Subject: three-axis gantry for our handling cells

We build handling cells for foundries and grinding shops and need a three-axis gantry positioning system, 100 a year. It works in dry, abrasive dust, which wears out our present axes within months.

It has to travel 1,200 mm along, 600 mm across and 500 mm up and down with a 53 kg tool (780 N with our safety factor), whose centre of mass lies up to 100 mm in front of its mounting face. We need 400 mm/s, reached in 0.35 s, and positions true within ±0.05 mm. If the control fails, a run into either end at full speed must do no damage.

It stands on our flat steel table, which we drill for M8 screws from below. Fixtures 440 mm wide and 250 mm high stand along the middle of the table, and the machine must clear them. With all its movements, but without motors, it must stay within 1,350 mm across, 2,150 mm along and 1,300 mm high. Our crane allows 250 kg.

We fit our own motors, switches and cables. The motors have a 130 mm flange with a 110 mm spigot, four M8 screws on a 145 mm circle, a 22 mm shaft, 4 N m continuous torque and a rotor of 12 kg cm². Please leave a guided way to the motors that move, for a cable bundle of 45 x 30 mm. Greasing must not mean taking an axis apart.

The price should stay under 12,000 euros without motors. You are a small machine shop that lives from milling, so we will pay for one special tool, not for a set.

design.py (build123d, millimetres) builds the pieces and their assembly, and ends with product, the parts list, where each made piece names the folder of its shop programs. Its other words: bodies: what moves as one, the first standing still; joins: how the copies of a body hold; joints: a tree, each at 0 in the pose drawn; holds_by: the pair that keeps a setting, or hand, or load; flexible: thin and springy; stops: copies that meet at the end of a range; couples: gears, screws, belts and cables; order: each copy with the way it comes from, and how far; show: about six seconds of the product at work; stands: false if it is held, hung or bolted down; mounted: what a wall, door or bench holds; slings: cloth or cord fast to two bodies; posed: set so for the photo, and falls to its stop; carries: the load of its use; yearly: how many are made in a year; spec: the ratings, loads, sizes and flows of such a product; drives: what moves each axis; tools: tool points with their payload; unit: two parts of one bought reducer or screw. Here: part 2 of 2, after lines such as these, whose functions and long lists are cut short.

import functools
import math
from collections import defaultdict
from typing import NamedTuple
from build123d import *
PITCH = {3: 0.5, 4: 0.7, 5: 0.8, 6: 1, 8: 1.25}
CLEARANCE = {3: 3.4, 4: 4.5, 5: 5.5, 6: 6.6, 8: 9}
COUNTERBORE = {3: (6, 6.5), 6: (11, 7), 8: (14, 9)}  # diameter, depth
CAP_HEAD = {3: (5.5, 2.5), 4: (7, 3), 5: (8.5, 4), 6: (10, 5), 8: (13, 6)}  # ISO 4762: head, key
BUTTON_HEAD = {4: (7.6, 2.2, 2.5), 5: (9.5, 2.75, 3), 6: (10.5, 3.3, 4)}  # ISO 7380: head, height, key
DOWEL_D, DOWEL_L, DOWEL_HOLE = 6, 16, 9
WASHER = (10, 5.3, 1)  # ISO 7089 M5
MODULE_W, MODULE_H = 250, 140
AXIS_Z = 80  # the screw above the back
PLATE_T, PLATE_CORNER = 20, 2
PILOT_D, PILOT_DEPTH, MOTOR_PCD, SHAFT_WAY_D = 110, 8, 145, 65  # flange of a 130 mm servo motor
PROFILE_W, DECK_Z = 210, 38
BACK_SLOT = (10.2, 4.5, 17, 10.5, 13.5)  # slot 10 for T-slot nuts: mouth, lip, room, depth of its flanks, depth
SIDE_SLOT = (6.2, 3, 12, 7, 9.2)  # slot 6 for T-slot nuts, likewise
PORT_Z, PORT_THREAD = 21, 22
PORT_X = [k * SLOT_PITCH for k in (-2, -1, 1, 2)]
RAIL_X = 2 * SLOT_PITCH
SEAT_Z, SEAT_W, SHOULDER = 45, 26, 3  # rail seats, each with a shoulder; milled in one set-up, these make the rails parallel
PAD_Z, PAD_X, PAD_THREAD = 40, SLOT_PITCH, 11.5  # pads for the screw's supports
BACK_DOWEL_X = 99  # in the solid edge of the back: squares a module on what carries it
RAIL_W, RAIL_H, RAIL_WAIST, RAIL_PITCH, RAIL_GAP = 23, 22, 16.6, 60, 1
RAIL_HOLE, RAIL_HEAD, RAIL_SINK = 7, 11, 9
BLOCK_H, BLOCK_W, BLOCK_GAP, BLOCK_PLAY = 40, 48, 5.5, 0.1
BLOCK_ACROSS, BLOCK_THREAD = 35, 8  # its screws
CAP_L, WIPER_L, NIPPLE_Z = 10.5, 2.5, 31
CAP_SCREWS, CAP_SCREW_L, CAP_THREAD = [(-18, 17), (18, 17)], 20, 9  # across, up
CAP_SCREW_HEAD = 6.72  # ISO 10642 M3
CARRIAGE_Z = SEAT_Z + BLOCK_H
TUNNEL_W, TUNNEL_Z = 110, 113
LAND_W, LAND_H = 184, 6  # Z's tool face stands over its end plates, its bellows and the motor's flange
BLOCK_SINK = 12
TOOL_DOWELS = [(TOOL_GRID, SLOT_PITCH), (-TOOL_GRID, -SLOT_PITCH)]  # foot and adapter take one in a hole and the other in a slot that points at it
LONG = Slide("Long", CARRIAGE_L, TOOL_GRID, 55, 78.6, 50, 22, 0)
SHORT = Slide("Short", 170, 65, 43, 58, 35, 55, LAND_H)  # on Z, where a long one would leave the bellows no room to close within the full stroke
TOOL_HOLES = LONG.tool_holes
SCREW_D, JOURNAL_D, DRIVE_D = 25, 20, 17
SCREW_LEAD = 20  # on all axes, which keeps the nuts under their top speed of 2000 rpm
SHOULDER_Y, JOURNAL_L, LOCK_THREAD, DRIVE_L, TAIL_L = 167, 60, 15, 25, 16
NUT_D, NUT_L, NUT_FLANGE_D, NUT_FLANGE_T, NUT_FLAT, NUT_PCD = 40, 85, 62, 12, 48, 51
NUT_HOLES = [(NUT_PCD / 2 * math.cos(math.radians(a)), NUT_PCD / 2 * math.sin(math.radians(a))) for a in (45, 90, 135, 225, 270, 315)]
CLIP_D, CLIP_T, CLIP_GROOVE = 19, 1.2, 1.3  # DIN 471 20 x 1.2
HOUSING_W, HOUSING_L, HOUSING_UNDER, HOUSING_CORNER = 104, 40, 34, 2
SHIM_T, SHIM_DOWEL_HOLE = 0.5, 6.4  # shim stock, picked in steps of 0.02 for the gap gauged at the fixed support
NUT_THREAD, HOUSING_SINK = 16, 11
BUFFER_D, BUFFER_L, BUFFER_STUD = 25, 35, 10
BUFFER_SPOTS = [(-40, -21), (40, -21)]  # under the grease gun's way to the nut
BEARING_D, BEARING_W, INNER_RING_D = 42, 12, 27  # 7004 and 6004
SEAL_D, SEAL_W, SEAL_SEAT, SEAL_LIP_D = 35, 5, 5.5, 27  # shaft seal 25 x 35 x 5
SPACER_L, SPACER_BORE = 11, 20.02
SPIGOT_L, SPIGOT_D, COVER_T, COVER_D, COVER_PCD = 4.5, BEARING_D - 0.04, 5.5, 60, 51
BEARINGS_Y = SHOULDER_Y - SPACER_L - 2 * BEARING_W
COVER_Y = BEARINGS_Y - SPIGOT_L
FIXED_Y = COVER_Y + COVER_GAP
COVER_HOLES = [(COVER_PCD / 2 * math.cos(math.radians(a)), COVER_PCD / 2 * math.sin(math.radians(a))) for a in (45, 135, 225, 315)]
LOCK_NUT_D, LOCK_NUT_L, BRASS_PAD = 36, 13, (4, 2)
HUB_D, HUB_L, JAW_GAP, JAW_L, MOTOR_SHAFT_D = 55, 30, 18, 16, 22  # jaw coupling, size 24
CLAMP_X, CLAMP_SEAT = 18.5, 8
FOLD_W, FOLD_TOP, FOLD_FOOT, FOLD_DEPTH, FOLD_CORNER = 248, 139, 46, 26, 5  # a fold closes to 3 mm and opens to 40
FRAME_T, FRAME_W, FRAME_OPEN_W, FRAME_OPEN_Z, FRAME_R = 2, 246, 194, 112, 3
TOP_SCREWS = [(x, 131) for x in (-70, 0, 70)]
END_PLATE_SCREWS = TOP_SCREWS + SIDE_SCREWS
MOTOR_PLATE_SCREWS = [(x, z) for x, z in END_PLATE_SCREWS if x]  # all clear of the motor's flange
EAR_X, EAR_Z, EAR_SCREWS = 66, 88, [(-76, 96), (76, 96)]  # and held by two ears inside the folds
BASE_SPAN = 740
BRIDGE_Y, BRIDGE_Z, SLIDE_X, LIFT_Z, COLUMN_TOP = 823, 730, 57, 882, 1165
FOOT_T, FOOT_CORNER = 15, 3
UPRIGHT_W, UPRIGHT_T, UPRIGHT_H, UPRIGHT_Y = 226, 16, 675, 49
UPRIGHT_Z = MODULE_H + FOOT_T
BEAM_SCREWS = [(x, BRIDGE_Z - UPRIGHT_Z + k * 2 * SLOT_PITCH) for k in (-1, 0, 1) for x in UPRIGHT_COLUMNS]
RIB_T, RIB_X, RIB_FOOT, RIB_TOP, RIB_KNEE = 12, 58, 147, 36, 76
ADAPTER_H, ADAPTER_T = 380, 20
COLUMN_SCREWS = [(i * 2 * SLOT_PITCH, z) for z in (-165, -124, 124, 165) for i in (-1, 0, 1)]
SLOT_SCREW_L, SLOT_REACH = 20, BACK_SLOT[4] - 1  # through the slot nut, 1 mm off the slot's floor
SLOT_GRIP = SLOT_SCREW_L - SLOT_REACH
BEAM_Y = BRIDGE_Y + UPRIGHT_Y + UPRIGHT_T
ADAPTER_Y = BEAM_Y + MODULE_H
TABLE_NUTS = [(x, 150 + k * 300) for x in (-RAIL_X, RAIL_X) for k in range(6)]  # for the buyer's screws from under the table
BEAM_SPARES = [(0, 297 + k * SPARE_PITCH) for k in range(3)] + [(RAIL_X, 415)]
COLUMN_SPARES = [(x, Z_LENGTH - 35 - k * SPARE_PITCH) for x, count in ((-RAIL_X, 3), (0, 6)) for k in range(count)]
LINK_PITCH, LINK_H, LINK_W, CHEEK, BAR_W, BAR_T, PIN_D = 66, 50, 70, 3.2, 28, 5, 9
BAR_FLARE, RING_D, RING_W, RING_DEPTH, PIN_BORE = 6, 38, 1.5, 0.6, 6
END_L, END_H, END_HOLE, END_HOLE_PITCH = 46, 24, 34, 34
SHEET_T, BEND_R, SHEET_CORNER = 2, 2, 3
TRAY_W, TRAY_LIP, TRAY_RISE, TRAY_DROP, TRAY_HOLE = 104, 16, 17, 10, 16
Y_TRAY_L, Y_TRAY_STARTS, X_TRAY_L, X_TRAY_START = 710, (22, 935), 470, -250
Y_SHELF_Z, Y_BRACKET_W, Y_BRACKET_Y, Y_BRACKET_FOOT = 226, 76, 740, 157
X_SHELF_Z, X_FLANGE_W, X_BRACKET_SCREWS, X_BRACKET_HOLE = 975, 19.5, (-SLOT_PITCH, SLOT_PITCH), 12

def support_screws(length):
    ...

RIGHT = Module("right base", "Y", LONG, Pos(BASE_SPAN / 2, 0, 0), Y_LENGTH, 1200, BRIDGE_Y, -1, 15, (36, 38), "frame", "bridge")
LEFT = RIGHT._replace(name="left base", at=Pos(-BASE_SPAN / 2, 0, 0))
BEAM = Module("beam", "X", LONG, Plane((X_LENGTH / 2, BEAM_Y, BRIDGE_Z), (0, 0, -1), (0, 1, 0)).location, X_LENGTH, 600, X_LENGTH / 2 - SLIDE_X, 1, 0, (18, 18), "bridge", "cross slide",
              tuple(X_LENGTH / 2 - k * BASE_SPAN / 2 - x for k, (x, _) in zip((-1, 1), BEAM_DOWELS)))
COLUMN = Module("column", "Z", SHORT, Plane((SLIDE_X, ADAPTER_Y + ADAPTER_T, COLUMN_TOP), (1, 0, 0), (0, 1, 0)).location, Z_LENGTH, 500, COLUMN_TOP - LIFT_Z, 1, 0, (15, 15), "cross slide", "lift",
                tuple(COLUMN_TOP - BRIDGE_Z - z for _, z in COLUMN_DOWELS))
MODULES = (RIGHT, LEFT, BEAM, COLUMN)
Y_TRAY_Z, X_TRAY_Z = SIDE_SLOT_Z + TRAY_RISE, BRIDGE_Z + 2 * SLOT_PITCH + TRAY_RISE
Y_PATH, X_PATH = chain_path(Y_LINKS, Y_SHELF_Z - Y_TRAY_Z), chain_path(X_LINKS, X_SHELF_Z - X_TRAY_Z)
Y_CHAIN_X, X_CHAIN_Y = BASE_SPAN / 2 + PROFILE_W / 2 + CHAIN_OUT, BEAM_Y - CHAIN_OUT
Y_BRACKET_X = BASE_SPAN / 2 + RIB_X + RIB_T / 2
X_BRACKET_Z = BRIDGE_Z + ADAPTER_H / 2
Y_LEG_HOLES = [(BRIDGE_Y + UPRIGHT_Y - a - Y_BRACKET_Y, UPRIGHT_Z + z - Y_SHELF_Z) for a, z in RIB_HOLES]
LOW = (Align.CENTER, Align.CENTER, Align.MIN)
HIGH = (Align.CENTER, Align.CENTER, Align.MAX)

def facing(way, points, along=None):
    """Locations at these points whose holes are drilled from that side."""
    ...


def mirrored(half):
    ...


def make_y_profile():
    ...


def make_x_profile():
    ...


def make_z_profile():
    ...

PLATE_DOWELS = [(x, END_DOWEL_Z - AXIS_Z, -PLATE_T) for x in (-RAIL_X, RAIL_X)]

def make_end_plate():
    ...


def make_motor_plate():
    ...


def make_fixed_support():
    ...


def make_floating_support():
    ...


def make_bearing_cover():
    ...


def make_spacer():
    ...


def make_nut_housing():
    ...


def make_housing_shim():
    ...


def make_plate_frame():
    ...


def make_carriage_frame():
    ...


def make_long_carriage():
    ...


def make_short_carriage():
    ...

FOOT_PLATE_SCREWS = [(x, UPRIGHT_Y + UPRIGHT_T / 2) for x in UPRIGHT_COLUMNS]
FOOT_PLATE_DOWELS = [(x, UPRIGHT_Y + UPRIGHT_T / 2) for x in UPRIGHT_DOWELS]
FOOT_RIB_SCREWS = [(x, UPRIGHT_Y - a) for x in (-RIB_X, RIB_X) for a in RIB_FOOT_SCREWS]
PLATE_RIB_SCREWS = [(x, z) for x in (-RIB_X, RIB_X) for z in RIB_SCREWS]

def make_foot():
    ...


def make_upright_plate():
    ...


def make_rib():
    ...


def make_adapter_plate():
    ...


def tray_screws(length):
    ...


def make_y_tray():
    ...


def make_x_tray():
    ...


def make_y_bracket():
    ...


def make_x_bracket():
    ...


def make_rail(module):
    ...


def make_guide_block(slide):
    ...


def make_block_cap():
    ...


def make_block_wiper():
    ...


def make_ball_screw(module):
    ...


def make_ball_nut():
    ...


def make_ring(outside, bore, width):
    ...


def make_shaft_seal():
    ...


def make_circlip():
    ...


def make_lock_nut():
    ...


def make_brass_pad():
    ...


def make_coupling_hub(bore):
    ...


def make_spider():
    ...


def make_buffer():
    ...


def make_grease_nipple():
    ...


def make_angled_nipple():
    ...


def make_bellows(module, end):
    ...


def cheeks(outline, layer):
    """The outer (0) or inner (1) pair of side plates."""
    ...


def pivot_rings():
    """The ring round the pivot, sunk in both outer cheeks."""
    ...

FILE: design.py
def make_link():
    """Its outer cheeks are round at the origin, its inner ones a pitch further on."""
    with BuildPart() as link:
        for layer in (0, 1):
            with BuildSketch(mode=Mode.PRIVATE) as side:
                with Locations((LINK_PITCH / 2, 0)):
                    SlotCenterToCenter(LINK_PITCH, LINK_H)
                with Locations((LINK_PITCH * (1 - layer), 0)):
                    Circle(LINK_H / 2 + 1, mode=Mode.SUBTRACT)
            add(cheeks(side.sketch_local, layer))
        with Locations(*[(LINK_PITCH / 2, 0, k * (LINK_H - BAR_T) / 2) for k in (-1, 1)]):
            Box(BAR_W, LINK_W - 2 * CHEEK, BAR_T)
        window = LINK_W - 4 * CHEEK - 1
        with BuildSketch(Plane.XY.offset(-LINK_H / 2), Plane.XY.offset(LINK_H / 2 - BAR_T)):  # the crossbars flare, which rounds the windows between them
            with Locations((LINK_PITCH / 2, 0)):
                Rectangle(BAR_W + 2 * BAR_FLARE, window)
            with Locations((0, 0), (LINK_PITCH, 0)):
                RectangleRounded(LINK_PITCH - BAR_W, window, 2 * BAR_FLARE, mode=Mode.SUBTRACT)
        extrude(amount=BAR_T)
        pivot_rings()
        with Locations(*[(LINK_PITCH / 2, 0, k * LINK_H / 2) for k in (-1, 1)]), GridLocations(10, 16, 2, 3):  # pockets in the crossbars
            Box(7, 12, BAR_T, mode=Mode.SUBTRACT)
    return link.part


def make_chain(path, toward_moving):
    pivots, angles = path
    link = make_link()
    with BuildPart() as chain:
        with Locations(*[Pos(pivots[k + toward_moving][0], 0, pivots[k + toward_moving][1]) * Rot(0, 180 * toward_moving - a, 0) for k, a in enumerate(angles)]):
            add(link, clean=False)
        with facing((0, 1, 0), [(x, 0, z) for x, z in (pivots[0], pivots[-1])]):
            Hole(PIN_D / 2 + 0.1)
    return chain.part


def make_chain_end(layer):
    """An end link, with its pins on inner (1) or outer (0) cheeks; its foot points to -X."""
    r = LINK_H / 2
    with BuildSketch() as foot:
        Polygon((-END_L, -r), (-8, -r), (-8, r / 2), (-END_L, END_H - r), align=None)
        Circle(r + 1, mode=Mode.SUBTRACT)
    with BuildSketch() as eye:
        Polygon((-END_L, -r), (0, -r), (0, 0), (-8, r / 2), (-END_L, END_H - r), align=None)
        Circle(r)
    with BuildPart() as end:
        add(cheeks(eye.sketch, layer))
        add(cheeks(foot.sketch, 1 - layer))
        with Locations((-END_L, 0, -r)):
            Box(2 * (END_L - END_HOLE), LINK_W - 4 * CHEEK, BAR_T, align=(Align.MIN, Align.CENTER, Align.MIN))
        with Locations(*[(-END_HOLE, k * END_HOLE_PITCH / 2, 0) for k in (-1, 1)]):
            Hole(CLEARANCE[5] / 2)
        with facing((0, 1, 0), [(0, k * (LINK_W / 2 - CHEEK), 0) for k in (-1, 1)]):
            Cylinder(PIN_D / 2, CHEEK)
            Hole(PIN_BORE / 2)
        if layer == 0:
            pivot_rings()
    return end.part


# ---- Bought: fasteners
def socket(key, top, depth):
    with BuildSketch(Plane.XY.offset(top)) as hexagon:
        RegularPolygon(key / 2, 6, major_radius=False)
    return extrude(hexagon.sketch, -depth, mode=Mode.SUBTRACT)


@functools.cache
def make_cap_screw(d, length):
    head, key = CAP_HEAD[d]
    with BuildPart() as screw:
        Cylinder(head / 2, d, align=LOW)
        Cylinder(d / 2, length, align=HIGH)
        chamfer(screw.edges().group_by(Axis.Z)[-1], d / 10)
        chamfer(screw.edges().group_by(Axis.Z)[0], min(0.6, 0.12 * d))
        socket(key, d, 0.55 * d)
    return screw.part


@functools.cache
def make_button_screw(d, length):
    head, high, key = BUTTON_HEAD[d]
    with BuildPart() as screw:
        with BuildSketch(Plane.XZ):
            with BuildLine():
                Polyline((0.2 * head, high), (0, high), (0, -length), (d / 2 - 0.5, -length), (d / 2, 0.5 - length), (d / 2, 0), (head / 2, 0), (head / 2, 0.15 * high))
                RadiusArc((0.2 * head, high), (head / 2, 0.15 * high), 0.6 * head)
            make_face()
        revolve(axis=Axis.Z)
        socket(key, high, 0.6 * high)
    return screw.part


def make_block_screw():
    with BuildPart() as screw:
        Cone(3 / 2, CAP_SCREW_HEAD / 2, (CAP_SCREW_HEAD - 3) / 2, align=HIGH)
        Cylinder(3 / 2, CAP_SCREW_L, align=HIGH)
        socket(2, 0, 1.1)
    return screw.part


def make_set_screw():
    with BuildPart() as screw:
        Cylinder(5 / 2, 6, align=HIGH)
        chamfer(screw.edges().group_by(Axis.Z)[0], 0.6)
        socket(2.5, 0, 2.3)
    return screw.part


def make_locking_nut():
    with BuildPart() as nut:
        with BuildSketch():
            RegularPolygon(8 / 2, 6, major_radius=False)
        extrude(amount=4.7)
        with Locations((0, 0, 4.7)):  # the collar round its nylon ring
            Cone(7.5 / 2, 6.4 / 2, 1.5, align=LOW)
        Hole(5 / 2)
    return nut.part


def make_dowel():
    with BuildPart() as dowel:
        Cylinder(DOWEL_D / 2, DOWEL_L, align=LOW)
        chamfer(dowel.edges().filter_by(GeomType.CIRCLE), 0.6)
    return dowel.part


# T-slot nuts: length, width, thickness, upright sides, neck, rib, thread from the end, ball, ball proud
SLOT_NUTS = {10: (22, 15, 7.5, 5, 9.7, 1.8, 8, 4, 1.5), 6: (17, 10.6, 5, 3.2, 5.9, 0.9, 6, 3, 1.2)}


def make_slot_nut(slot, d):
    length, width, thick, side, neck, rib, end, ball, proud = SLOT_NUTS[slot]
    with BuildPart() as nut:
        with BuildSketch(Plane.YZ.offset(-end)):
            Polygon(*mirrored([(width / 2 - thick + side, -thick), (width / 2, -side), (width / 2, 0), (neck / 2, 0), (neck / 2, rib)]), align=None)
        extrude(amount=length)
        with Locations((length - end - ball / 2 - 0.6, 0, ball / 2 - thick - proud)):
            Sphere(ball / 2)
        Hole(d / 2)
    return nut.part


# ---- Where each copy sits, on which body, and in which order it goes in
PLACES, BODIES, JOINS, SLINGS, NAMED = defaultdict(list), {"frame": []}, [], [], {}
UP, DOWN, FRONT, REAR = [0, 0, 1], [0, 0, -1], [0, 1, 0], [0, -1, 0]


def add_copies(piece, body, places):
    names = []
    for place in places:
        PLACES[piece].append(place)
        names.append(f"{piece}-{len(PLACES[piece])}")
    BODIES.setdefault(body, []).extend(names)
    return names


def step(copies, way=None, travel=60):
    return {"put": copies, "from": way, "travel": travel} if way else {"put": copies}


def group(name, steps, way=None, travel=200):
    return [{"group": name, "steps": steps}, step([f"@{name}"], way, travel)]


def toward(way, point, along=None):
    return Plane(origin=point, x_dir=along, z_dir=way).location


def across(y, x=0, z=0):
    """The place of a piece that stands across a module, its Z toward the motor."""
    return Pos(x, y, AXIS_Z + z) * Rot(90, 0, 0)


def fastened(piece, body, places, travel=60):
    """A step for screws or pins that all go in the same way."""
    # Screws are class 8.8 or better and, but for those of the bellows, go in with medium threadlocker, which is not listed as a join
    return step(add_copies(piece, body, places), [round(v, 6) for v in Plane(places[0]).z_dir], travel)


def pinned(body, places, seat):
    put = fastened("Dowel", body, [p * Pos(0, 0, -DOWEL_HOLE) for p in places])
    JOINS.extend([pin, seat, "press"] for pin in put["put"])  # m6 in H7 is only a tap fit: the mating piece shuts the dowel in
    return put


FLIP, ALONG = Rot(0, 180, 0), Rot(0, 0, 90)


def screw_unit(m):
    """The ball screw with its nut, housing, bearings, supports and coupling."""
    spin, near, far = f"{m.name} screw", m.way(0, -1, 0), m.way(0, 1, 0)

    def on(piece, body, *places):
        return add_copies(piece, body, [m.at * p for p in places])

    def journal(y, x=0, z=0):
        return across(y + m.setback, x, z)

    def sealed(seat, place, way):
        seal = on("Shaft seal", m.fixed, place)
        JOINS.append([*seal, *seat, "press"])
        return [step(seat), step(seal, way)]

    screw = on(f"{m.kind} ball screw", spin, journal(SHOULDER_Y))
    nut = on(f"{m.kind} ball nut", m.moving, across(m.nut))
    housing = on("Nut housing", m.moving, across(m.nut))
    NAMED[m.name, "drive"], NAMED[m.name, "housing"] = screw + nut, housing[0]
    nipple = across(m.nut - NUT_FLANGE_T / 2, NUT_FLAT / 2) * toward((1, 0, 0), (0, 0, 0), (0, 0, 1))  # its head looks out of the carriage's tunnel
    steps = [step(screw + nut), fastened("Angled grease nipple", m.moving, [m.at * nipple]), step(housing, far, m.length),
             fastened("Screw M6x25", m.moving, [m.at * across(m.nut - NUT_FLANGE_T, x, z) for x, z in NUT_HOLES])]
    steps += [fastened("Buffer", m.moving, [m.at * across(m.nut, x, z) for x, z in BUFFER_SPOTS]),
              fastened("Buffer", m.moving, [m.at * across(m.nut + HOUSING_L, x, z) * FLIP for x, z in BUFFER_SPOTS])]
    buffers = steps[-2]["put"][0], steps[-1]["put"][0]

    support, cover = on("Fixed support", m.fixed, journal(FIXED_Y)), on("Bearing cover", m.fixed, journal(COVER_Y))
    fixed = sealed(support, journal(SHOULDER_Y - SPACER_L + SEAL_SEAT), near)
    for k in (2, 1):
        ring = journal(BEARINGS_Y + k * BEARING_W)
        fixed.append(step(on("Angular bearing outer ring", m.fixed, ring) + on("Angular bearing inner ring", spin, ring), near))
    fixed += group(f"{m.name} cover", sealed(cover, journal(BEARINGS_Y - SEAL_SEAT) * FLIP, far), near, 60)
    fixed.append(fastened("Screw M4x12", m.fixed, [m.at * journal(COVER_Y - COVER_T, x, z) for x, z in COVER_HOLES]))
    steps += [step(on("Spacer", spin, journal(SHOULDER_Y - SPACER_L)), near, 120), *group(f"{m.name} fixed support", fixed, near, 120),
              step(on("Spacer", spin, journal(BEARINGS_Y - SPACER_L)), near, 120)]
    lock = journal(BEARINGS_Y - SPACER_L)
    grub = lock * toward((0, 1, 0), (0, JOURNAL_D / 2, LOCK_NUT_L / 2))
    steps += [step(on("Lock nut", spin, lock), near), fastened("Brass pad", spin, [m.at * grub]),
              fastened("Set screw", spin, [m.at * grub * Pos(0, 0, (LOCK_NUT_D - JOURNAL_D) / 2)])]
    hub = across(SHOULDER_Y - JOURNAL_L - 1 - HUB_L)
    motor_hub = hub * Pos(0, 0, JAW_GAP) * Rot(0, 0, 45) * Rot(180, 0, 0)
    coupling = on("Coupling screw hub", spin, hub) + on("Coupling spider", spin, hub) + on("Coupling motor hub", spin, motor_hub)
    JOINS.append([coupling[0], *screw, "clamp"])
    steps += [step(coupling, near), *[fastened("Screw M6x20", spin, [m.at * h * toward((0, 1, 0), (CLAMP_X, CLAMP_SEAT, -HUB_L / 2))]) for h in (hub, motor_hub)]]

    tail = journal(SHOULDER_Y + m.thread + BEARING_W)
    floating = on("Floating support", m.fixed, across(m.floating))
    steps += [step(on("Bearing outer ring", m.fixed, tail) + on("Bearing inner ring", spin, tail), far),
              step(on("Circlip", spin, tail * Pos(0, 0, -CLIP_T)), far), step(floating, far)]
    NAMED[m.name, "stops"] = [buffers[0], *support], [buffers[1], *floating]
    return steps


def module_end(m, end):
    """A bellows is bonded to its frames aside and slid on along the rails; its ears are screwed on through the folded pack, and then the plate shuts the end."""
    k, word = 2 * end - 1, ("motor end", "far end")[end]
    piece, face, frame_screws = (("Motor plate", m.at * across(0), MOTOR_PLATE_SCREWS), ("End plate", m.at * across(m.length) * FLIP, END_PLATE_SCREWS))[end]
    way, flank = m.way(0, k, 0), m.at * across(m.carriage + k * m.slide.length / 2) * Rot(0, 90 + 90 * k, 0)
    start, length = m.bellows[end]
    inner, outer = add_copies("Carriage frame", m.moving, [flank]), add_copies("Plate frame", m.fixed, [face * Pos(0, 0, -PLATE_T) * FLIP])
    bellows = add_copies(f"Folding bellows {m.kind} {word}", m.fixed, [m.at * across(start)])
    JOINS.extend([*bellows, frame, "glue"] for frame in inner + outer)
    SLINGS.append([*bellows, m.fixed, m.moving])
    return [fastened("Button screw M4x8", m.moving, [flank * Pos(x, z - AXIS_Z, 0) for x, z in TOP_SCREWS]),
            *group(f"{m.name} bellows, {word}", [step(inner), step(bellows, way, 20), step(outer, way, 20)], way, length + PLATE_T),
            fastened("Button screw M4x8", m.moving, [flank * Pos(x, z - AXIS_Z, FRAME_T) for x, z in EAR_SCREWS], length + PLATE_T),
            pinned(m.fixed, [face * Pos(*p) for p in PLATE_DOWELS], NAMED[m.name, "profile"]),
            step(add_copies(piece, m.fixed, [face]), way),
            # A motor plate is tightened once its pilot runs within 0.03 of the screw's axis, read on a dial gauge that turns with the coupling
            fastened("Screw M8x30", m.fixed, [face * Pos(x, PORT_Z - AXIS_Z, -COUNTERBORE[8][1]) for x in PORT_X]),
            fastened("Screw M3x16", m.fixed, [face * Pos(x, z - AXIS_Z, -COUNTERBORE[3][1]) for x, z in frame_screws])]


def module(m, free_nuts, slot_nuts=()):
    """One complete axis; slot_nuts are (piece, place) for what is bolted to it later."""
    out, far = m.way(0, 0, 1), m.way(0, 1, 0)

    def on(piece, body, *places):
        return add_copies(piece, body, [m.at * p for p in places])

    profile = on(f"{m.kind} profile", m.fixed, Pos(0, PLATE_T, 0) * ALONG)
    free = on("Slot nut M8", m.fixed, *[toward(DOWN, (x, s, BACK_SLOT[1]), FRONT) for x, s in free_nuts])
    steps = [step(profile), step(free + [name for piece, place in slot_nuts for name in add_copies(piece, m.fixed, [place])], far, m.length)]
    steps += [step(on(f"{m.kind} rail", m.fixed, *[Pos(x, m.length / 2, SEAT_Z) * ALONG for x in (-RAIL_X, RAIL_X)]), out),
              fastened("Screw M6x25", m.fixed, [m.at * Pos(x, PLATE_T + s, SEAT_Z + RAIL_H - RAIL_SINK) for x in (-RAIL_X, RAIL_X) for s in m.rail_holes])]
    for x, s in m.slide.blocks:
        block = Pos(x, m.carriage + s, SEAT_Z) * ALONG
        caps = [block * Rot(0, 0, a) * Pos((m.slide.block_l + CAP_L) / 2, 0, 0) for a in (180, 0)]
        wipers = [cap * Pos((CAP_L + WIPER_L) / 2, 0, 0) for cap in caps]
        screws = [wiper * toward((1, 0, 0), (WIPER_L / 2, y, z)) for wiper in wipers for y, z in CAP_SCREWS]
        parts = zip(("block", "block end cap", "block wiper", "block screw"), ([block], caps, wipers, screws))
        steps.append(step([name for piece, places in parts for name in on(f"{m.slide.name} {piece}", m.moving, *places)], far, m.length))
    for k in (-1, 1):
        end = m.carriage + k * (m.slide.block_y + m.slide.block_l / 2 + CAP_L + WIPER_L)
        steps.append(fastened("Grease nipple", m.moving, [m.at * toward((0, k, 0), (x, end, SEAT_Z + NIPPLE_Z), (0, 0, 1)) for x in (-RAIL_X, RAIL_X)]))
    steps.append(pinned(m.fixed, [m.at * Pos(x, PLATE_T + s, PAD_Z) for x in (-PAD_X, PAD_X) for s in m.pad_dowels], profile[0]))
    steps += group(f"{m.name} screw unit", screw_unit(m), out, 120)
    at_fixed, at_floating = ([m.at * Pos(x, PLATE_T + start + s, AXIS_Z) for x in (-PAD_X, PAD_X) for s in support_screws(length)] for start, length in m.supports)
    steps.append(fastened("Screw M6x50", m.fixed, at_fixed, 80))

    top = m.at * Pos(0, m.carriage, MODULE_H) * Rot(0, 0, 90 - 90 * m.nut_side)
    carriage = add_copies(f"{m.slide.name} carriage", m.moving, [top])
    NAMED[m.name, "carriage"], NAMED[m.name, "top"], NAMED[m.name, "profile"] = carriage[0], top, profile[0]
    under_shim = TUNNEL_Z - SHIM_T - MODULE_H
    steps += [pinned(m.moving, [top * Pos(x, y, under_shim) for x, y in m.slide.housing_dowels], NAMED[m.name, "housing"]),
              step(add_copies("Housing shim", m.moving, [top * Pos(0, m.slide.housing_y, under_shim)]), out), step(carriage, out)]
    # The master row is tightened against the lip, then the other row, then the nut housing, with the carriage run up to the fixed support
    steps += [fastened("Screw M6x50", m.moving, [top * Pos(x, y, -BLOCK_SINK) for x, y in m.slide.block_screws if x * side > 0], 80) for side in (1, -1)]
    steps.append(fastened("Screw M8x30", m.moving, [top * Pos(x, y, -HOUSING_SINK) for x, y in m.slide.housing_screws]))
    # The floating support is tightened last, with the carriage run close to it, so that the nut sets it in line
    steps.append(fastened("Screw M6x50", m.fixed, at_floating, 80))

    steps += module_end(m, 0) + module_end(m, 1)
    if m.back_dowels:
        steps.append(pinned(m.fixed, [m.at * Pos(BACK_DOWEL_X, s, 0) * FLIP for s in m.back_dowels], profile[0]))
    return steps


def upright(base):
    """Foot, plate and ribs are screwed together aside, then on to the carriage."""
    foot = base.at * Pos(0, BRIDGE_Y, UPRIGHT_Z)
    under, plate = foot * Pos(0, 0, -FOOT_T), foot * Pos(0, UPRIGHT_Y, 0) * Rot(90, 0, 0)
    back = add_copies("Upright plate", "bridge", [plate])
    steps = [step(back), pinned("bridge", [foot * Pos(x, y, 0) * FLIP for x, y in FOOT_PLATE_DOWELS], back[0]),
             step(add_copies("Foot", "bridge", [foot]), DOWN),
             fastened("Screw M8x20", "bridge", [under * Pos(x, y, COUNTERBORE[8][1]) * FLIP for x, y in FOOT_PLATE_SCREWS]),
             step(add_copies("Rib", "bridge", [foot * toward((1, 0, 0), (x + RIB_T / 2, UPRIGHT_Y, 0), (0, 1, 0)) for x in (-RIB_X, RIB_X)]), REAR, 200),
             fastened("Screw M6x20", "bridge", [under * Pos(x, y, COUNTERBORE[6][1]) * FLIP for x, y in FOOT_RIB_SCREWS]),
             fastened("Screw M6x20", "bridge", [plate * Pos(x, z, COUNTERBORE[6][1] - UPRIGHT_T) * FLIP for x, z in PLATE_RIB_SCREWS])]
    return [pinned("bridge", [under * Pos(x, y, 0) for x, y in TOOL_DOWELS], NAMED[base.name, "carriage"]), *group(f"{base.name} upright", steps, UP, 60),
            fastened("Screw M8x20", "bridge", [foot * Pos(x, y, -COUNTERBORE[8][1]) for x, y in TOOL_HOLES], 30)]


def drag_chain(kind, start, path, layers, bodies):
    """Its two end links are bolted down, then the chain is laid in and its eyes are sprung on to their pins."""
    ends, steps = [], []
    for (x, z), layer, body in zip((path[0][0], path[0][-1]), layers, bodies):
        at = start * Pos(x, 0, z)
        bolts = [at * Pos(-END_HOLE, k * END_HOLE_PITCH / 2, -LINK_H / 2) for k in (-1, 1)]
        ends += add_copies(("Chain outer end", "Chain inner end")[layer], body, [at])
        steps += [step(ends[-1:], UP), fastened("Washer M5", body, [b * Pos(0, 0, BAR_T) for b in bolts], 30),
                  fastened("Button screw M5x16", body, [b * Pos(0, 0, BAR_T + WASHER[2]) for b in bolts], 30),
                  fastened("Locking nut M5", body, [b * Pos(0, 0, -SHEET_T) * FLIP for b in bolts], 12)]
    chain = add_copies(f"Folding drag chain {kind}", bodies[0], [start])
    JOINS.extend([*chain, end, "linked"] for end in ends)  # its eyes snap over the end link's two pins and turn on them
    SLINGS.append([*chain, *bodies])
    return steps + [{"put": chain, "in_place": "opened"}]


def gantry():
    sink, lip = COUNTERBORE[8][1], BACK_SLOT[1]
    y_trays = [Pos(BASE_SPAN / 2 + PROFILE_W / 2, y, Y_TRAY_Z) * ALONG for y in Y_TRAY_STARTS]
    x_tray = Pos(X_TRAY_START, BEAM_Y, X_TRAY_Z)
    y_tray_bolts = [tray * toward(REAR, (s, 0, -TRAY_RISE), (1, 0, 0)) for tray in y_trays for s in tray_screws(Y_TRAY_L)]
    x_tray_bolts = [x_tray * toward(REAR, (s, 0, -TRAY_RISE), (1, 0, 0)) for s in tray_screws(X_TRAY_L)]
    beam_bolts = [toward(REAR, (k * BASE_SPAN / 2 + x, BEAM_Y, UPRIGHT_Z + z), (1, 0, 0)) for k in (-1, 1) for x, z in BEAM_SCREWS]
    adapter = Pos(SLIDE_X, ADAPTER_Y, BRIDGE_Z) * Rot(90, 0, 0)
    column_bolts = [adapter * Pos(x, z, -ADAPTER_T) * ALONG for x, z in COLUMN_SCREWS]

    steps = group(RIGHT.name, module(RIGHT, TABLE_NUTS, [("Side slot nut M6", b * Pos(0, 0, -SIDE_SLOT[1])) for b in y_tray_bolts]))
    steps += group(LEFT.name, module(LEFT, TABLE_NUTS), UP) + upright(RIGHT) + upright(LEFT)
    beam_nuts = [("Slot nut M8", b * Pos(0, 0, -lip)) for b in beam_bolts] + [("Slot nut M6", b * Pos(0, 0, -lip)) for b in x_tray_bolts]
    steps += group(BEAM.name, module(BEAM, BEAM_SPARES, beam_nuts), FRONT)
    steps += [fastened(f"Screw M8x{SLOT_SCREW_L}", "bridge", [b * Pos(0, 0, SLOT_GRIP) for b in beam_bolts]),
              pinned("cross slide", [NAMED[BEAM.name, "top"] * Pos(x, y, 0) for x, y in TOOL_DOWELS], NAMED[BEAM.name, "carriage"]),
              step(add_copies("Adapter plate", "cross slide", [adapter]), FRONT),
              fastened("Screw M8x25", "cross slide", [adapter * Pos(x, z, sink - ADAPTER_T) * FLIP for x, z in TOOL_HOLES])]
    steps += group(COLUMN.name, module(COLUMN, COLUMN_SPARES, [("Slot nut M8", b * Pos(0, 0, -lip)) for b in column_bolts]), FRONT)
    steps.append(fastened(f"Screw M8x{SLOT_SCREW_L}", "cross slide", [b * Pos(0, 0, SLOT_GRIP) for b in column_bolts]))

    y_bracket, x_bracket = Pos(Y_BRACKET_X, Y_BRACKET_Y, Y_SHELF_Z), Pos(SLIDE_X, ADAPTER_Y, X_SHELF_Z)
    steps += [step(add_copies("Y chain tray", "frame", y_trays), [1, 0, 0]),
              fastened("Button screw M6x10", "frame", [b * Pos(0, 0, SHEET_T) for b in y_tray_bolts]),
              step(add_copies("X chain tray", "bridge", [x_tray]), REAR),
              fastened("Button screw M6x12", "bridge", [b * Pos(0, 0, SHEET_T) for b in x_tray_bolts]),
              step(add_copies("Y chain bracket", "bridge", [y_bracket]), [1, 0, 0]),
              fastened("Button screw M5x10", "bridge", [y_bracket * toward((1, 0, 0), (SHEET_T, y, z)) for y, z in Y_LEG_HOLES]),
              step(add_copies("X chain bracket", "cross slide", [x_bracket]), UP),
              fastened("Button screw M5x10", "cross slide", [Pos(SLIDE_X + x, ADAPTER_Y + X_BRACKET_HOLE, X_BRACKET_Z + SHEET_T) for x in X_BRACKET_SCREWS])]
    first = TRAY_HOLE + END_HOLE
    steps += drag_chain("Y", Pos(Y_CHAIN_X, Y_TRAY_STARTS[0] + first, Y_TRAY_Z + LINK_H / 2) * ALONG, Y_PATH, (1, 0), ("frame", "bridge"))
    steps += drag_chain("X", Pos(X_TRAY_START + first, X_CHAIN_Y, X_TRAY_Z + LINK_H / 2), X_PATH, (0, 1), ("bridge", "cross slide"))
    return steps


ORDER = gantry()


def placed(piece, shape):
    return [place * shape for place in PLACES[piece]]


if __name__ == "__main__":
    assembly = Compound(children=[
        *placed("Folding bellows Y motor end", make_bellows(RIGHT, 0)),  # Folding bellows Y motor end
        *placed("Folding bellows Y far end", make_bellows(RIGHT, 1)),  # Folding bellows Y far end
        *placed("Folding bellows X motor end", make_bellows(BEAM, 0)),  # Folding bellows X motor end
        *placed("Folding bellows X far end", make_bellows(BEAM, 1)),  # Folding bellows X far end
        *placed("Folding bellows Z motor end", make_bellows(COLUMN, 0)),  # Folding bellows Z motor end
        *placed("Folding bellows Z far end", make_bellows(COLUMN, 1)),  # Folding bellows Z far end
        *placed("Folding drag chain Y", make_chain(Y_PATH, 0)),  # Folding drag chain Y
        *placed("Folding drag chain X", make_chain(X_PATH, 1)),  # Folding drag chain X
        *placed("Chain outer end", make_chain_end(0)),  # Chain outer end
        *placed("Chain inner end", make_chain_end(1)),  # Chain inner end
        *placed("Y profile", make_y_profile()),  # Y profile
        *placed("X profile", make_x_profile()),  # X profile
        *placed("Z profile", make_z_profile()),  # Z profile
        *placed("Motor plate", make_motor_plate()),  # Motor plate
        *placed("End plate", make_end_plate()),  # End plate
        *placed("Long carriage", make_long_carriage()),  # Long carriage
        *placed("Short carriage", make_short_carriage()),  # Short carriage
        *placed("Nut housing", make_nut_housing()),  # Nut housing
        *placed("Housing shim", make_housing_shim()),  # Housing shim
        *placed("Fixed support", make_fixed_support()),  # Fixed support
        *placed("Bearing cover", make_bearing_cover()),  # Bearing cover
        *placed("Spacer", make_spacer()),  # Spacer
        *placed("Floating support", make_floating_support()),  # Floating support
        *placed("Plate frame", make_plate_frame()),  # Plate frame
        *placed("Carriage frame", make_carriage_frame()),  # Carriage frame
        *placed("Foot", make_foot()),  # Foot
        *placed("Upright plate", make_upright_plate()),  # Upright plate
        *placed("Rib", make_rib()),  # Rib
        *placed("Adapter plate", make_adapter_plate()),  # Adapter plate
        *placed("Y chain tray", make_y_tray()),  # Y chain tray
        *placed("X chain tray", make_x_tray()),  # X chain tray
        *placed("Y chain bracket", make_y_bracket()),  # Y chain bracket
        *placed("X chain bracket", make_x_bracket()),  # X chain bracket
        *placed("Y rail", make_rail(RIGHT)),  # Y rail
        *placed("X rail", make_rail(BEAM)),  # X rail
        *placed("Z rail", make_rail(COLUMN)),  # Z rail
        *placed("Long block", make_guide_block(LONG)),  # Long block
        *placed("Long block end cap", make_block_cap()),  # Long block end cap
        *placed("Long block wiper", make_block_wiper()),  # Long block wiper
        *placed("Long block screw", make_block_screw()),  # Long block screw
        *placed("Short block", make_guide_block(SHORT)),  # Short block
        *placed("Short block end cap", make_block_cap()),  # Short block end cap
        *placed("Short block wiper", make_block_wiper()),  # Short block wiper
        *placed("Short block screw", make_block_screw()),  # Short block screw
        *placed("Y ball screw", make_ball_screw(RIGHT)),  # Y ball screw
        *placed("X ball screw", make_ball_screw(BEAM)),  # X ball screw
        *placed("Z ball screw", make_ball_screw(COLUMN)),  # Z ball screw
        *placed("Y ball nut", make_ball_nut()),  # Y ball nut
        *placed("X ball nut", make_ball_nut()),  # X ball nut
        *placed("Z ball nut", make_ball_nut()),  # Z ball nut
        *placed("Angular bearing outer ring", make_ring(BEARING_D, INNER_RING_D + 0.5, BEARING_W)),  # Angular bearing outer ring
        *placed("Angular bearing inner ring", make_ring(INNER_RING_D, JOURNAL_D, BEARING_W)),  # Angular bearing inner ring
        *placed("Bearing outer ring", make_ring(BEARING_D, INNER_RING_D + 0.5, BEARING_W)),  # Bearing outer ring
        *placed("Bearing inner ring", make_ring(INNER_RING_D, JOURNAL_D, BEARING_W)),  # Bearing inner ring
        *placed("Shaft seal", make_shaft_seal()),  # Shaft seal
        *placed("Circlip", make_circlip()),  # Circlip
        *placed("Lock nut", make_lock_nut()),  # Lock nut
        *placed("Brass pad", make_brass_pad()),  # Brass pad
        *placed("Coupling screw hub", make_coupling_hub(DRIVE_D)),  # Coupling screw hub
        *placed("Coupling spider", make_spider()),  # Coupling spider
        *placed("Coupling motor hub", make_coupling_hub(MOTOR_SHAFT_D)),  # Coupling motor hub
        *placed("Buffer", make_buffer()),  # Buffer
        *placed("Grease nipple", make_grease_nipple()),  # Grease nipple
        *placed("Angled grease nipple", make_angled_nipple()),  # Angled grease nipple
        *placed("Slot nut M8", make_slot_nut(10, 8)),  # Slot nut M8
        *placed("Slot nut M6", make_slot_nut(10, 6)),  # Slot nut M6
        *placed("Side slot nut M6", make_slot_nut(6, 6)),  # Side slot nut M6
        *placed("Dowel", make_dowel()),  # Dowel
        *placed("Set screw", make_set_screw()),  # Set screw
        *placed("Washer M5", make_ring(*WASHER)),  # Washer M5
        *placed("Locking nut M5", make_locking_nut()),  # Locking nut M5
        *placed("Screw M3x16", make_cap_screw(3, 16)),  # Screw M3x16
        *placed("Screw M4x12", make_cap_screw(4, 12)),  # Screw M4x12
        *placed("Screw M6x20", make_cap_screw(6, 20)),  # Screw M6x20
        *placed("Screw M6x25", make_cap_screw(6, 25)),  # Screw M6x25
        *placed("Screw M6x50", make_cap_screw(6, 50)),  # Screw M6x50
        *placed("Screw M8x20", make_cap_screw(8, 20)),  # Screw M8x20
        *placed("Screw M8x25", make_cap_screw(8, 25)),  # Screw M8x25
        *placed("Screw M8x30", make_cap_screw(8, 30)),  # Screw M8x30

        *placed("Button screw M4x8", make_button_screw(4, 8)),  # Button screw M4x8
        *placed("Button screw M5x10", make_button_screw(5, 10)),  # Button screw M5x10
        *placed("Button screw M5x16", make_button_screw(5, 16)),  # Button screw M5x16
        *placed("Button screw M6x10", make_button_screw(6, 10)),  # Button screw M6x10
        *placed("Button screw M6x12", make_button_screw(6, 12)),  # Button screw M6x12
    ])


# ---- The product
def made(name, material="aluminium 6061-T6", finish="anodised aluminium"):
    return {name: {"folder": name.lower().replace(" ", "_"), "material": material, "finish": finish}}


def bought(name, material, finish, grams, *threads):
    return {"bought": name, "material": material, "finish": finish, "grams": round(grams, 1), **({"threads": list(threads)} if threads else {})}


def thread(male, d, start, end, pitch=None):
    return {"male": male, "d": d, "pitch": pitch or PITCH[d], "from": list(start), "to": list(end)}


def module_pieces(m):
    unit = f"ball screw and nut 25 x {SCREW_LEAD}, C7, thread {m.thread:g} long, ends machined"
    bellows = {f"Folding bellows {m.kind} {word}": bought(f"way cover bellows {FOLD_W} x {FOLD_TOP - FOLD_FOOT}, {folds} folds {FOLD_DEPTH} deep with PVC stiffeners, {word}", "coated polyester fabric", "black fabric", 18 * folds)
               for word, folds in zip(("motor end", "far end"), m.folds)}
    return {**made(f"{m.kind} profile", "aluminium 6063-T6"), **bellows,
            f"{m.kind} rail": bought(f"profile rail 25, {m.profile - 2 * RAIL_GAP} long", "bearing steel", "ground steel", 3.21 * m.profile),
            f"{m.kind} ball screw": bought(unit, "bearing steel", "bright steel", 3.55 * m.thread + 230, thread(True, JOURNAL_D, (0, 0, JOURNAL_L), (0, 0, JOURNAL_L - LOCK_THREAD), 1)),
            f"{m.kind} ball nut": bought(unit, "bearing steel", "grey steel", 572, thread(False, 6, (NUT_FLAT / 2, 0, NUT_FLANGE_T / 2), (NUT_FLAT / 2 - 7.5, 0, NUT_FLANGE_T / 2)))}


def slide_pieces(slide, rating, grams):
    unit, block, end = f"profile rail carriage 25, {rating}", f"{slide.name} block", slide.block_l / 2
    tops = [(i * slide.block_pitch / 2, j * BLOCK_ACROSS / 2) for i in (-1, 1) for j in (-1, 1)]
    return {**made(f"{slide.name} carriage"),
            block: bought(unit, "bearing steel", "blackened steel", grams, *[thread(False, 6, (*p, BLOCK_H), (*p, BLOCK_H - BLOCK_THREAD)) for p in tops],
                          *[thread(False, 3, (k * end, y, z), (k * (end - CAP_THREAD), y, z)) for k in (-1, 1) for y, z in CAP_SCREWS]),
            f"{block} end cap": bought(unit, "acetal (POM)", "#0aa878 plastic", 16, thread(False, 6, (-CAP_L / 2, 0, NIPPLE_Z), (CAP_L / 2, 0, NIPPLE_Z))),
            f"{block} wiper": bought(unit, "rubber NBR", "#3a1418 rubber", 4),
            f"{block} screw": bought(unit, "steel", "blackened steel", 1.1, thread(True, 3, (0, 0, -WIPER_L), (0, 0, -CAP_SCREW_L)))}


def slot_nut(slot, d, grams):
    size = SLOT_NUTS[slot]
    return bought(f"T-slot nut for profile, slot {slot}, M{d}, drop-in with ball, steel", "mild steel", "zinc steel", grams, thread(False, d, (0, 0, size[5]), (0, 0, -size[2])))


def travel(m, sign):
    return sorted(sign * v for v in (-m.back, m.travel - m.back))


def slide_joint(name):
    m, sign = AXES[name]
    return {"name": name, "type": "slide", "on": m.fixed, "moves": m.moving, "at": m.point(0, m.carriage, CARRIAGE_Z), "axis": m.way(0, sign, 0), "range": travel(m, sign)}


AXES = {"Y": (RIGHT, 1), "X": (BEAM, -1), "Z": (COLUMN, -1)}  # each slide's module, and its sense along that module
COUPLING = "jaw coupling with clamping hubs, 55 x 78, bores 17 and 22, 60 N m"
ANGULAR, CHAIN = "angular contact ball bearing 7004, 20 x 42 x 12, matched for pairs", "drag chain 40 x 57, R75, open, pitch 66"
CLAMP_THREAD = thread(False, 6, (CLAMP_X, -1, -HUB_L / 2), (CLAMP_X, -18, -HUB_L / 2))
BLACK = "black anodised"
TOOL = NAMED[COLUMN.name, "carriage"]

product = {
    "name": "Three-axis ball screw gantry with bellows, 1200 x 600 x 500",
    "yearly": 100,
    "pieces": {
        **module_pieces(RIGHT), **module_pieces(BEAM), **module_pieces(COLUMN),
        **slide_pieces(LONG, "long, 32.7 kN", 650), **slide_pieces(SHORT, "standard, 26.5 kN", 470),
        **made("Motor plate"), **made("End plate"), **made("Nut housing"), **made("Adapter plate"),
        **made("Fixed support", finish=BLACK), **made("Floating support", finish=BLACK), **made("Bearing cover", finish=BLACK),
        **made("Foot", finish=BLACK), **made("Upright plate", finish=BLACK), **made("Rib", finish=BLACK),
        **made("Spacer", "steel C45", "ground steel"), **made("Housing shim", "stainless steel 304", "stainless steel"),
        **made("Plate frame", "steel DC01", "black paint"), **made("Carriage frame", "steel DC01", "black paint"),
        **{k: v for name in ("Y chain tray", "X chain tray", "Y chain bracket", "X chain bracket") for k, v in made(name, "stainless steel 304", "stainless steel").items()},
        "Folding drag chain Y": bought(f"{CHAIN}, {len(Y_PATH[1])} links", "glass-filled nylon", "black plastic", 70 * len(Y_PATH[1])),
        "Folding drag chain X": bought(f"{CHAIN}, {len(X_PATH[1])} links", "glass-filled nylon", "black plastic", 70 * len(X_PATH[1])),
        "Chain outer end": bought("drag chain end link 40 x 57, outer cheeks", "glass-filled nylon", "black plastic", 38),
        "Chain inner end": bought("drag chain end link 40 x 57, inner cheeks", "glass-filled nylon", "black plastic", 38),
        "Angular bearing outer ring": bought(ANGULAR, "bearing steel", "bright steel", 46),
        "Angular bearing inner ring": bought(ANGULAR, "bearing steel", "bright steel", 23),
        "Bearing outer ring": {"bought": "BEARING 6004"},
        "Bearing inner ring": {"bought": "BEARING 6004"},
        "Shaft seal": bought("rotary shaft seal 25 x 35 x 5, type A, nbr", "rubber NBR", "black rubber", 4),
        "Circlip": {**bought("shaft circlip DIN 471 20 x 1.2, groove 19 x 1.3", "spring steel", "blackened spring steel", 1.3), "flexible": True},
        "Lock nut": bought("precision lock nut M20 x 1, 36 x 13", "steel", "blackened steel", 66, thread(False, JOURNAL_D, (0, 0, 0), (0, 0, LOCK_NUT_L), 1),
                           thread(False, 5, (0, LOCK_NUT_D / 2, LOCK_NUT_L / 2), (0, JOURNAL_D / 2 + BRASS_PAD[1], LOCK_NUT_L / 2))),
        "Brass pad": bought("brass thrust pad 4 x 2 for a lock nut", "brass", "brass", 0.2),
        "Coupling screw hub": bought(COUPLING, "aluminium", "aluminium", 185, CLAMP_THREAD),
        "Coupling spider": bought(COUPLING, "polyurethane", "red plastic", 20),
        "Coupling motor hub": bought(COUPLING, "aluminium", "aluminium", 172, CLAMP_THREAD),
        "Buffer": bought(f"polyurethane stop buffer {BUFFER_D} x {BUFFER_L}, 90 Shore A, with stud M6 x {BUFFER_STUD}", "polyurethane", "#c8a030 plastic", 26, thread(True, 6, (0, 0, 0), (0, 0, -BUFFER_STUD))),
        "Grease nipple": bought("grease nipple M6, DIN 71412 A, straight", "zinc steel", "zinc steel", 3.1, thread(True, 6, (0, 0, -5.5), (0, 0, 0))),
        "Angled grease nipple": bought("grease nipple M6, DIN 71412 C, 90 degrees", "zinc steel", "zinc steel", 8.3, thread(True, 6, (0, 0, -5.5), (0, 0, 0))),
        "Slot nut M8": slot_nut(10, 8, 17.7), "Slot nut M6": slot_nut(10, 6, 19.3), "Side slot nut M6": slot_nut(6, 6, 6.1),
        "Dowel": {"bought": f"ISO2338 {DOWEL_D}x{DOWEL_L}"},
        "Set screw": {"bought": "ISO4026 M5x6"},
        "Washer M5": {"bought": "ISO7089 M5"},
        "Locking nut M5": {"bought": "ISO7040 M5"},
        **{name: {"bought": f"ISO4762 {name.split()[-1]}", "finish": "zinc steel"} for name in PLACES if name.startswith("Screw M")},
        **{name: {"bought": f"ISO7380 {name.split()[-1]}", "finish": "blackened steel" if "M5" in name else "zinc steel"} for name in PLACES if name.startswith("Button screw")},
    },
    "bodies": BODIES,
    "joins": JOINS,
    # Each range runs from buffer to buffer: 1280, 640 and 540, with the rated strokes of 1200, 600 and 500 in their middles
    "joints": [
        slide_joint("Y"),
        slide_joint("X"),
        # Nothing supplied holds Z: its screw runs back, so the carriage is propped, or let down on its buffers, until the buyer's braked motor is on
        {**slide_joint("Z"), "holds_by": "load", "posed": True},
        *[{"name": f"{m.name} screw", "type": "hinge", "on": m.fixed, "moves": f"{m.name} screw", "at": m.point(0, BEARINGS_Y + BEARING_W + m.setback, AXIS_Z), "axis": m.way(0, 1, 0)} for m in MODULES],
    ],
    "stops": [{"joint": name, "at": sign * at, "between": pair} for name, (m, sign) in AXES.items() for at, pair in zip((-m.back, m.travel - m.back), NAMED[m.name, "stops"])],
    "couples": [{"follows": f"{m.name} screw", "drive": m.kind, "ratio": -AXES[m.kind][1] * 360 / SCREW_LEAD, "between": NAMED[m.name, "drive"], "unit": True} for m in MODULES],
    "slings": SLINGS,
    # Sold as bare axes: motors, the Z brake, switches, cables and cabinet are the buyer's, so the motor seats and the chains are empty.
    "drives": [],
    "tools": [{"on": TOOL, "at": COLUMN.point(0, COLUMN.carriage, MODULE_H + LAND_H), "payload_kg": 53}],
    "carries": [{"on": [TOOL], "newtons": 780}],
    "stands": False,
    # The bases are bolted from below to the buyer's table, by the twelve M8 nuts that each has in its outer slots
    "mounted": [NAMED[m.name, "profile"] for m in (RIGHT, LEFT)],
    "order": ORDER,
    "show": [
        {"move": {"Y": -300, "X": -250, "Z": 60}, "seconds": 1.2},
        {"move": {"Z": -300}, "seconds": 1},
        {"move": {"Z": 0}, "seconds": 0.8},
        {"move": {"Y": 350, "X": 180}, "seconds": 1.7},
        {"move": {"Z": -300}, "seconds": 0.8},
        {"move": {"Y": 0, "X": 0, "Z": 0}, "seconds": 1},
    ],
    "spec": {"grams": 220000, "mates": [["Motor plate-1", f"PCD {MOTOR_PCD}"]]},
}
